We need a soak plate for TSSOP-16 chips. It's the part of a test handler's change kit where chips wait on the heated bed until they're hot enough to test. Customers run 4,000 chips an hour, and each chip needs a full minute on the plate to come within 2 °C of the bed, anywhere from 20 to 160 °C. Expect 40 a year, costing us about €700 each to make. We're an ordinary precision tooling shop: lathes, mills, a gantry router, sheet metal and printers, with moulders, casters, grinders and platers nearby.

The chips are JEDEC MO-153 AB, with up to 0.15 mm of flash at each end. Eight vacuum tips, two across at 63.5 mm and four deep at 57.15 mm, drop them loose, up to 0.7 mm off centre, and fetch them later. The stroke ends with the chip 1.4 mm above the bed. The 3 mm tips sit in 8 mm round collars and 14 mm square holders, which come down to 2 and 3.8 mm above the chip's underside. An empty place mustn't read as a chip, and static must drain to the bed.

The aluminium bed has room for 470 x 450 mm, 8 mm high. Its three pins are 6.32 mm across and 4 to 12 mm high: two at the front, 97 mm left and right of centre and 196 mm forward, and one at the rear, 97 mm left and 196 mm back. An 8 mm wide clamp finger comes in from each side along the front pin line, stops 7 mm short of the pin's centre and presses 3.8 mm above the bed. Two rear blocks, 28 mm wide, stand 132 mm either side of centre, 4 mm behind the rear pin. One person swaps cooled plates by hand, without tools, often onto a hot bed, so 3.5 kg at most. The plate must return within 0.25 mm and heat up in 20 minutes on 400 W. Front pins wear plates out; make that repairable.

# The design

**How many places, and where**

4,000 chips an hour is 1.11 a second, so a one-minute soak keeps 67 chips on the plate. Add eight arriving and eight leaving, and I need at least 83 places.

At the head's own pitch, even the full 470 x 450 mm holds only 8 x 8 = 64. Halving the pitch both ways gives 31.75 x 28.575 mm and 12 columns of 8, which is 96 places, served in twelve head loads. The soak is then (96 - 16) / 1.11 = 72 s. Alternate columns stand half a pitch apart front to back. The tips skip a column, so they always land on columns that are in step.

The pins, 392 mm apart, set the depth of the plate, not the chips. That leaves over 70 mm of plain plate in front of and behind the field.

**A cold plate on a hot bed**

A plate at 20 °C on a bed at 160 °C misses the pins by 194 x 23.6e-6 x 140 = 0.64 mm across and 1.30 mm front to back. Two close round holes can't go on.

| Location | Result |
|---|---|
| Close round holes on both front pins | Jams: 0.64 mm of mismatch against 0.06 mm of play |
| Round hole front left, slot front right | Short base of 194 mm; the farthest chip can shift 0.27 mm between swaps |
| Round hole front left, slot rear left, front right free | Base of 392 mm; 0.14 mm at the farthest chip |

I take the third. The left bore is 6.38 mm. The rear slot is 6.40 mm wide after coating and about 9.45 mm long, which gives its pin 1.56 mm each way. The right bore is 7.94 mm and gives about 0.80 mm each way.

**How thick the plate is**

The operator needs somewhere to hook fingertips, and the bed lies directly beneath. The chip's height is fixed at 1.4 mm, so any extra thickness goes above it.

| Thickness | Result |
|---|---|
| 5 mm | With a 2 mm lip, only 3 mm of finger room |
| 7 mm | 5 mm of finger room, 2.92 kg |
| 9 mm | Over the 8 mm limit, and about 3.7 kg |

At 7 mm there are two recesses under the front edge, each 50 x 16 mm and 5 mm high. Solid metal between them bears on the bed below a countersunk hole. Tilting the plate on its rear edge takes half its weight, 14 N, or 7 N a hand. At a 30 N pull the lip sees 30 x 16 / (31 x 2² / 6) = 23 MPa, taking the narrow root between the corner radii.

The front edge becomes a 216 mm wide tab that stands 12.5 mm forward, so the side clamps pass in front of the plate's shoulders. Its corners are lowered to 3.8 mm for the clamp fingers. Two 30 mm notches clear the rear blocks.

**A nest that a loose chip falls into**

The seat lies 5.6 mm below the top, so the head has to enter the plate. A 16.5 mm square mouth, 2.3 mm deep, clears the holder. A 10.4 mm well, down to 4 mm, clears the collar. Both still clear with the head 0.7 mm off: round a centred head they leave 1.25 and 1.2 mm a side, and 0.5 and 0.4 mm beneath.

Below the well a funnel slopes at 30° from upright. It catches a chip about 0.85 mm off lengthwise and 1.0 mm off across the leads.

The largest chip is 5.1 + 2 x 0.15 = 5.4 mm long and 6.6 mm over the leads. The coated nest is 5.6 x 6.8 mm, 0.1 mm clear a side. The body rests on a flat seat and takes its heat there. Low end walls, 0.3 mm high, stop it lengthwise. There is no room for a ridge between body and lead heels, so the lead tips guide it sideways.

A slot 1.6 mm wide and 0.4 mm deep lies under each row of leads. The feet, at most 0.15 mm below the body, hang 0.25 mm clear of its floor, and its outer wall stops the tips. The slots run past the end walls, so no cutter radius stands in the chip's corners. The floor beneath is 1 mm.

A short channel in the seat runs from under the vacuum tip to 2.5 mm from centre, beyond the tip's 1.5 mm radius. An empty seat therefore leaks air and shouldn't read as a chip.

**Metal that grows with the bed and drains charge**

Aluminium 6061 grows as the bed does and carries heat well. Stainless steel would weigh about 8.5 kg, and plastic would hold the heat back. Hard anodising insulates, so the coat is electroless nickel, 25 micrometres, and the nests are cut larger to allow for it.

Separate nest inserts would add 96 parts and 96 dry joints in the heat path. At €700 the nests are cut straight into the plate.

**Front bores that can be renewed**

Both front bores are headed stainless bushes, pressed in from above. Their seats differ, 8.73 and 9.525 mm, so they can't be swapped. Shanks are 0.035 mm over the seat size, within 0.005 mm, in H7 bores: 0.015 to 0.040 mm tight. Heating to 160 °C takes up to 0.008 mm of that and leaves about 0.007 mm at the loosest.

The left bush bears on a land only 1.2 mm long, so the plate can tilt off a 12 mm pin. A 0.75 mm chamfer beneath finds the pin; the rear slot has the same. A groove across each seat lets a blade under the head.

**Making 40 a year**

A mould or casting die won't pay at this volume, and the nests would still need cutting.

| Piece | Material | Process | What it asks of the shape |
|---|---|---|---|
| Soak plate | Aluminium 6061-T6, stress-relieved; electroless nickel | Milled on a gantry router with a vacuum fixture, two set-ups | Round inside corners, 1.6 mm slots for a 1.5 mm cutter, a stock taper cutter's slope |
| Locating bush | Stainless steel 303, passivated | Turned from bar | Shank and land cut in one chucking, pressing lead-in |
| Clearance bush | Stainless steel 303, passivated | Turned from bar | Straight bore, pressing lead-in |

The underside goes first: face, finger recesses and blind holes. The top follows on two dowels in one set-up, so nests, slot and bush seats share one datum. Nine 4.75 mm holes serve the fixture and are opened last. Like amounts come off both faces to keep the plate flat. Bush seats are masked for plating. Two shallow frames are engraved round some of the rear places.

Stock, plating and passivating are bought in.

**Order of assembly**

1. Inspect the plated plate and try chips in the corner nests.
2. Press both bushes in until their heads sit on the steps.
3. Lower the plate onto the pins, clamp it, check the earth path, heat it, and teach the pick places hot.

**Check against the brief**

| Target | Verdict |
|---|---|
| One minute at 4,000 an hour | Met: 72 s |
| Tip pattern, chip 1.4 mm above the bed | Met: 2 x 31.75 = 63.5 mm and 2 x 28.575 = 57.15 mm; 7 - 5.6 = 1.4 mm. With the head taught hot, growth at 160 °C puts the outer places of each load 0.3 mm off, inside the 0.7 mm |
| Chip within 2 °C in a minute | To be tested |
| Catch a chip 0.7 mm off | Reach met, 0.85 mm at the least; sliding home to be tested |
| Empty place not read as a chip; static drained | To be tested |
| 470 x 450 x 8 mm | Met: 422 x 406.4 x 7 mm |
| 3.5 kg | Met: 2.92 kg |
| Pins, cold plate on hot bed | Met: with bore play, 0.67 mm in 0.80 and 1.33 mm in 1.56 |
| Clamps and rear blocks | Met: steps at 3.8 mm; fingers end 7 - 5.5 = 1.5 mm from the bush heads and pass the shoulders by 1.3 mm. Notches leave the blocks 0.8 mm in front and 1 mm a side, of which a cold plate takes 0.80 mm |
| Returns within 0.25 mm | Met: 0.14 mm at the farthest nest |
| Hot in 20 minutes on 400 W | 2.92 x 900 x 140 / 400 = 920 s, about 15 minutes before heat losses; to be tested |
| Swapped by hand | Not met on a hot bed: the 5 mm of room takes bare fingertips only. To be tested once the grip is changed: its hold, and setting a plate down on a hot bed without a burn |
| Front pin wear repairable | Bushes are made to be replaced; to be tested: lifting out the tightest with a blade, and the used seat's grip on a new one |
| €700 | Not costed: machine hours and bought-in work must be priced before release; served by nests cut in the plate, two set-ups and stock cutters |

Weak spots:

- A chip leaning across its leads may stay there if dirt raises friction by about 40% (an estimate), so nests must be kept clean. How often is still open, and has to come from drop tests with used nests.
- The rear slot is plain plate and can't be renewed like the bushes.
- A bed with full-size 6.35 mm pins taller than 4 mm may hold the plate as it tilts.
- At the tightest press fit I estimate 228 MPa in the wall under the groove, against a yield of 276. The groove's root may yield slightly, once, at pressing. That isn't settled, as the metal is weaker at 160 °C: a bush at the tightest fit must be pressed in, kept hot and checked for grip. If it loosens, the groove must get shallower.

The worst one: the finger recesses take fingertips, not a heat glove, and bring them within 5 mm of a hot bed. Before release, handles that gloved hands can raise and hold above the plate must replace them, and fold down within the 8 mm height. Three things have to be worked out: a hinge that fits in that height and carries the plate, a way for a gloved finger to raise a folded handle, and places clear of the nests, head and clamps from which the plate hangs level. With the handles the plate must stay within 3.5 kg. The model doesn't have these handles yet; it still has the finger recesses.

design.py (build123d, millimetres) builds the pieces and their assembly, and ends with product, the parts list, where each made piece names the folder of its shop programs. Its other words: bodies: what moves as one, the first standing still; joins: how the copies of a body hold; order: each copy with the way it comes from, and how far; part_of: the larger machine; yearly: how many are made in a year; spec: the ratings, loads, sizes and flows of such a product; tolerances: datums, sizes and fits that matter, by piece.

FILE: design.py
"""Soak plate of a test handler change kit: 96 nests for a 16-lead TSSOP."""
from math import radians, tan

from build123d import *

INCH = 25.4

# Plate; the origin lies on the underside, in the middle of the pocket field
WIDTH, DEPTH, CORNER_R = 422, 16 * INCH, 9.5
THICK = 7  # leaves a floor of 1 mm under the nests
TAB_W, TAB_OUT, TAB_R, TAB_ROOT_R = 216, 12.5, 3, 4.8
REAR = DEPTH / 2
TAB_EDGE = -DEPTH / 2
FRONT = TAB_EDGE + TAB_OUT
NOTCH_X, NOTCH_W, NOTCH_IN, NOTCH_R = 132, 30, 4, 2.4
RELIEF_W, RELIEF_IN, RELIEF_DEEP, RELIEF_R = 50, 16, 5, 9.5  # finger reliefs under the tab
RELIEF_X = 35  # one for each hand; between them the tab's hole bears on the bed
EDGE_BREAK = 0.25  # also cut on the steps and in the finger reliefs, where it isn't drawn
NICKEL = 0.025

# Holes
HOLE_D, HOLE_X, HOLE_Y = 4.75, 197, 181
TAB_HOLE_D, TAB_SINK_D, TAB_HOLE_Y = 6.5, 9, -194
PIN_D, PIN_X, PIN_Y = INCH / 4, 97, 196  # the bed's 1/4 inch pins are 0.03 under size and 4 to 12 high
KEY_SLOT_W, KEY_SLOT_L = PIN_D + 0.05 + 2 * NICKEL, 9.5  # stops the plate turning about the left bush
PIN_LEAD = 0.75  # chamfer that finds the pin, under the slot and the left bush

# Steps at the tab's corners, and their bushes
STEP_DEEP, STEP_R, STEP_Y = 3.2, 6.35, -194.5
GROOVE_R, GROOVE_DEEP = 3, 1.2  # a blade gets under the bush's head here
GROOVE_END = -192
HEAD_D, HEAD_H = 11, 0.8
LOCATING_SEAT, CLEAR_SEAT = INCH * 11 / 32, INCH * 3 / 8  # each bush fits its own seat only
SHANK_L, TIGHT = 3.6, 0.035  # plain press fit, ends short of the underside
SHANK_TOL = 0.005  # each way; in an H7 seat the thinnest shank is still tight at 160 C
NOSE_L, NOSE_IN = 0.5, 0.2  # lead-in for pressing
LAND_D, LAND_L = PIN_D + 0.03, 1.2  # the left bush bears on a short land, so the plate can tilt off its pin
FREE_D, RAMP_L = 6.8, 0.3  # its bore above the land
FREE_DEEP = HEAD_H + SHANK_L - PIN_LEAD - LAND_L - RAMP_L
CLEAR_D = INCH * 5 / 16  # the right bush lets a cold plate drop onto a bed at 160 C
STEP_Z = THICK - STEP_DEEP

# Pockets; depths count from the top face, the lead slots' from the seat
COLUMNS, ROWS, COLUMN_PITCH, ROW_PITCH = 12, 8, 1.25 * INCH, 1.125 * INCH
MOUTH, MOUTH_DEEP = 16.5, 2.3  # room for the pick-up head
WELL, WELL_DEEP = 10.4, 4
POCKET_R = 1.5
CHIP_L, CHIP_SPAN, CHIP_FLASH = 5.1, 6.6, 0.15  # largest TSSOP-16 to JEDEC MO-153 AB; mould flash at each end
CHIP_PLAY = 0.1  # a side
NEST_L = CHIP_L + 2 * (CHIP_FLASH + CHIP_PLAY + NICKEL)
NEST_SPAN = CHIP_SPAN + 2 * (CHIP_PLAY + NICKEL)
NEST_DEEP = 5.6
LEAD_IN_ANGLE, END_WALL = 30, 0.3  # slope from upright, down to the lead tips and to the low end walls
LEAD_IN_SLOPE = tan(radians(LEAD_IN_ANGLE))
SLOT_W, SLOT_DEEP = 1.6, 0.4  # the leads' feet hang over a slot on each side; its outer wall stops their tips
VENT_L = 3.3  # keeps a vacuum tip from sealing on an empty seat
FRAMED_COLUMNS, FRAMED_ROWS = (5, 7), 4
FRAME_W, FRAME_R, FRAME_DEEP = 23, 0.8, 0.35


def pocket_at(column, row):
    """Every second column stands half a pitch to the rear."""
    stagger = 0.25 if column % 2 else -0.25
    return (column - (COLUMNS - 1) / 2) * COLUMN_PITCH, (row - (ROWS - 1) / 2 + stagger) * ROW_PITCH


POCKETS = [pocket_at(column, row) for column in range(COLUMNS) for row in range(ROWS)]
HOLES = [(i * HOLE_X, j * HOLE_Y) for j in (-1, 0, 1) for i in (-1, 0, 1)]
BUSHES = [(-PIN_X, -PIN_Y), (PIN_X, -PIN_Y)]
SEATS = list(zip(BUSHES, (LOCATING_SEAT, CLEAR_SEAT)))
KEY_SLOT = (-PIN_X, PIN_Y)
TAB_HOLE = (0, TAB_HOLE_Y)


def outline():
    with BuildSketch() as plan:
        with Locations((0, (FRONT + REAR) / 2)):
            RectangleRounded(WIDTH, REAR - FRONT, CORNER_R)
        Rectangle(TAB_W, DEPTH)
        fillet([v for v in plan.vertices().group_by(Axis.Y)[1] if abs(v.X) < TAB_W / 2 + 1], TAB_ROOT_R)
        fillet(plan.vertices().group_by(Axis.Y)[0], TAB_R)
    return plan.sketch


def notches():
    with BuildSketch() as plan:
        with Locations((-NOTCH_X, REAR), (NOTCH_X, REAR)):
            RectangleRounded(NOTCH_W, 2 * NOTCH_IN, NOTCH_R)
    return plan.sketch


def key_slot():
    with BuildSketch() as plan:
        with Locations(KEY_SLOT):
            SlotOverall(KEY_SLOT_L, KEY_SLOT_W, rotation=90)
    return plan.sketch


def steps():
    with BuildSketch() as plan:
        with Locations((PIN_X, FRONT)):
            Rectangle(TAB_W / 2 + 2 * TAB_ROOT_R - PIN_X, TAB_OUT + STEP_R, align=(Align.MIN, Align.MAX))
        SlotCenterPoint((PIN_X, TAB_EDGE), (PIN_X, STEP_Y), 2 * STEP_R)
        mirror(about=Plane.YZ)
    return plan.sketch


def finger_reliefs():
    with BuildSketch() as plan:
        with Locations((-RELIEF_X, TAB_EDGE), (RELIEF_X, TAB_EDGE)):
            RectangleRounded(RELIEF_W, 2 * RELIEF_IN, RELIEF_R)
    return plan.sketch


def frames():
    """Centre lines of the two engraved frames."""
    with BuildSketch() as plan:
        with Locations([pocket_at(column, ROWS - (FRAMED_ROWS + 1) / 2) for column in FRAMED_COLUMNS]):
            RectangleRounded(FRAME_W, (FRAMED_ROWS - 1) * ROW_PITCH + FRAME_W, FRAME_R)
    return plan.sketch


def lead_slots():
    """They run on past the end walls, so that no radius stands in the chip's corners."""
    with BuildSketch() as plan:
        with GridLocations(0, NEST_SPAN - SLOT_W, 1, 2):
            SlotCenterToCenter(NEST_L, SLOT_W)
    return plan.sketch


def seat():
    with BuildSketch() as plan:
        Rectangle(NEST_L, NEST_SPAN - 2 * SLOT_W)
    return plan.sketch


def vent():
    with BuildSketch() as plan:
        with Locations(((SLOT_W - VENT_L) / 2, 0)):
            SlotOverall(VENT_L, SLOT_W)
    return plan.sketch


def lead_in(face, deep):
    """Funnel from the well's floor down to a face's outline."""
    high = deep - WELL_DEEP
    with BuildPart() as funnel:
        with BuildSketch(Plane.XY.offset(-deep)):
            add(face)
            offset(amount=high * LEAD_IN_SLOPE, kind=Kind.INTERSECTION)
        extrude(amount=deep - MOUTH_DEEP)
        foot = funnel.faces().sort_by(Axis.Z)[0]
        chamfer(foot.edges(), high * LEAD_IN_SLOPE, high, reference=foot)
    return funnel.part


def pocket():
    """The room of one pocket, below z = 0."""
    with BuildPart() as room:
        with BuildSketch(Plane.XY.offset(-EDGE_BREAK)):
            RectangleRounded(MOUTH, MOUTH, POCKET_R)
        extrude(amount=EDGE_BREAK, taper=-45)
        for side, deep in (MOUTH, MOUTH_DEEP), (WELL, WELL_DEEP):
            with BuildSketch():
                RectangleRounded(side, side, POCKET_R)
            extrude(amount=-deep)
        extrude(seat(), amount=-NEST_DEEP)
        add(lead_in(seat(), NEST_DEEP - END_WALL))
        for face in lead_slots().faces():
            add(lead_in(face, NEST_DEEP))
        with BuildSketch(Plane.XY.offset(-NEST_DEEP)):
            add([lead_slots(), vent()])
        extrude(amount=-SLOT_DEEP)
    return room.part


def groove():
    """Round-bottomed groove from behind a bush out through the tab's edge."""
    with BuildPart() as room:
        with BuildSketch(Plane.XZ.offset(-GROOVE_END)):
            Circle(GROOVE_R)
        extrude(amount=TAB_OUT)
        with Locations((0, GROOVE_END)):
            Sphere(GROOVE_R, rotation=(90, 0, 0))
    return room.part


def make_soak_plate():
    top = Plane.XY.offset(THICK)
    with BuildPart() as plate:
        with BuildSketch():
            add(outline())
            add([notches(), key_slot()], mode=Mode.SUBTRACT)
        extrude(amount=THICK)
        with BuildSketch(top):
            add(steps())
        extrude(amount=-STEP_DEEP, mode=Mode.SUBTRACT)
        extrude(finger_reliefs(), amount=RELIEF_DEEP, mode=Mode.SUBTRACT)
        with Locations(top), Locations(HOLES):
            Hole(HOLE_D / 2)
        for place, d in SEATS:
            with Locations((*place, STEP_Z)):
                CounterSinkHole(d / 2, d / 2 + EDGE_BREAK, counter_sink_angle=90)
        levels = plate.edges().group_by(Axis.Z)
        slot_mouth = levels[0].filter_by(lambda edge: edge.distance_to(KEY_SLOT) < KEY_SLOT_L / 2)
        chamfer(levels[0] - slot_mouth + levels[-1], EDGE_BREAK)
        underside = plate.faces().sort_by(Axis.Z)[0]
        chamfer(underside.inner_wires().sort_by_distance(KEY_SLOT)[0].edges(), PIN_LEAD)

        with Locations(top), Locations(TAB_HOLE):
            CounterSinkHole(TAB_HOLE_D / 2, TAB_SINK_D / 2, counter_sink_angle=90)
        with Locations([(x, 0, STEP_Z - GROOVE_DEEP + GROOVE_R) for x, _ in BUSHES]):
            add(groove(), mode=Mode.SUBTRACT)

        for frame in (top * frames()).wires():
            with BuildSketch(Plane(frame @ 0, x_dir=(0, 0, 1), z_dir=frame % 0)):
                RegularPolygon(FRAME_DEEP, 4)
            sweep(path=frame, mode=Mode.SUBTRACT)
        with Locations(top), Locations(POCKETS):
            add(pocket(), mode=Mode.SUBTRACT)
    return plate.part


def bush(seat_d, bore, lead):
    """Headed bush; the head bears on z = 0."""
    radius = (seat_d + TIGHT) / 2
    with BuildPart() as piece:
        with BuildSketch():
            Circle(HEAD_D / 2)
        extrude(amount=HEAD_H)
        with BuildSketch():
            Circle(radius)
        extrude(amount=-SHANK_L + NOSE_L)
        with Locations((0, 0, -SHANK_L + NOSE_L / 2)):
            Cone(radius - NOSE_IN, radius, NOSE_L)
        Hole(bore / 2)
        chamfer(piece.faces().sort_by(Axis.Z)[0].inner_wires()[0].edges(), lead)
    return piece.part


def make_locating_bush():
    with BuildPart() as piece:
        add(bush(LOCATING_SEAT, LAND_D, PIN_LEAD))
        with Locations((0, 0, HEAD_H)):
            Hole(FREE_D / 2, FREE_DEEP)
        with Locations((0, 0, HEAD_H - FREE_DEEP - RAMP_L / 2)):
            Cone(LAND_D / 2, FREE_D / 2, RAMP_L, mode=Mode.SUBTRACT)
        chamfer(piece.edges().group_by(Axis.Z)[-1], EDGE_BREAK)
    return piece.part


def make_clearance_bush():
    with BuildPart() as piece:
        add(bush(CLEAR_SEAT, CLEAR_D, EDGE_BREAK))
        chamfer(piece.edges().group_by(Axis.Z)[-1], EDGE_BREAK)
    return piece.part


if __name__ == "__main__":
    assembly = Compound(children=[
        Location((0, 0, 0)) * make_soak_plate(),  # Soak plate-1
        Location((*BUSHES[0], STEP_Z)) * make_locating_bush(),  # Locating bush-1
        Location((*BUSHES[1], STEP_Z)) * make_clearance_bush(),  # Clearance bush-1
    ])

product = {
    "name": "Test handler soak plate, TSSOP-16",
    "yearly": 40,
    "part_of": "pick-and-place IC test handler",
    "pieces": {
        # stress-relieved 6061-T651 under electroless nickel
        "Soak plate": {"folder": "soak_plate", "material": "aluminium 6061-T6", "finish": "nickel"},
        "Locating bush": {"folder": "locating_bush", "material": "stainless steel 303", "finish": "stainless steel"},
        "Clearance bush": {"folder": "clearance_bush", "material": "stainless steel 303", "finish": "stainless steel"},
    },
    "bodies": {"plate": ["Soak plate-1", "Locating bush-1", "Clearance bush-1"]},
    "joins": [["Locating bush-1", "Soak plate-1", "press"], ["Clearance bush-1", "Soak plate-1", "press"]],
    "order": [
        {"put": ["Soak plate-1"]},
        {"put": ["Locating bush-1", "Clearance bush-1"], "from": [0, 0, 1], "travel": 15},
    ],
    "tolerances": {
        "Soak plate": {"features": [{"at": [*place, STEP_Z / 2], "d": d, "size": "H7"} for place, d in SEATS]},
        **{name: {"features": [{"at": [0, 0, -SHANK_L / 2], "d": d + TIGHT, "size": [-SHANK_TOL, SHANK_TOL], "ra": 0.8}]}
           for name, d in (("Locating bush", LOCATING_SEAT), ("Clearance bush", CLEAR_SEAT))},
    },
    "spec": {
        "size": [WIDTH, DEPTH, THICK],
        "grams": 2923,
        "range_c": [20, 160],
        "celsius": [20, 160],
        "mates": [
            ["Soak plate-1", "TSSOP-16 nest, MO-153 AB", [*POCKETS[0], THICK - NEST_DEEP], [0, 0, 1]],
            ["Soak plate-1", "heater bed face", [0, 0, 0], [0, 0, -1]],
            ["Soak plate-1", "pin slot 6.4", [*KEY_SLOT, 0], [0, 0, -1]],
            ["Locating bush-1", "pin bore 6.35", [*BUSHES[0], STEP_Z - SHANK_L], [0, 0, -1]],
            ["Clearance bush-1", "pin clearance 7.94", [*BUSHES[1], STEP_Z - SHANK_L], [0, 0, -1]],
        ],
    },
}
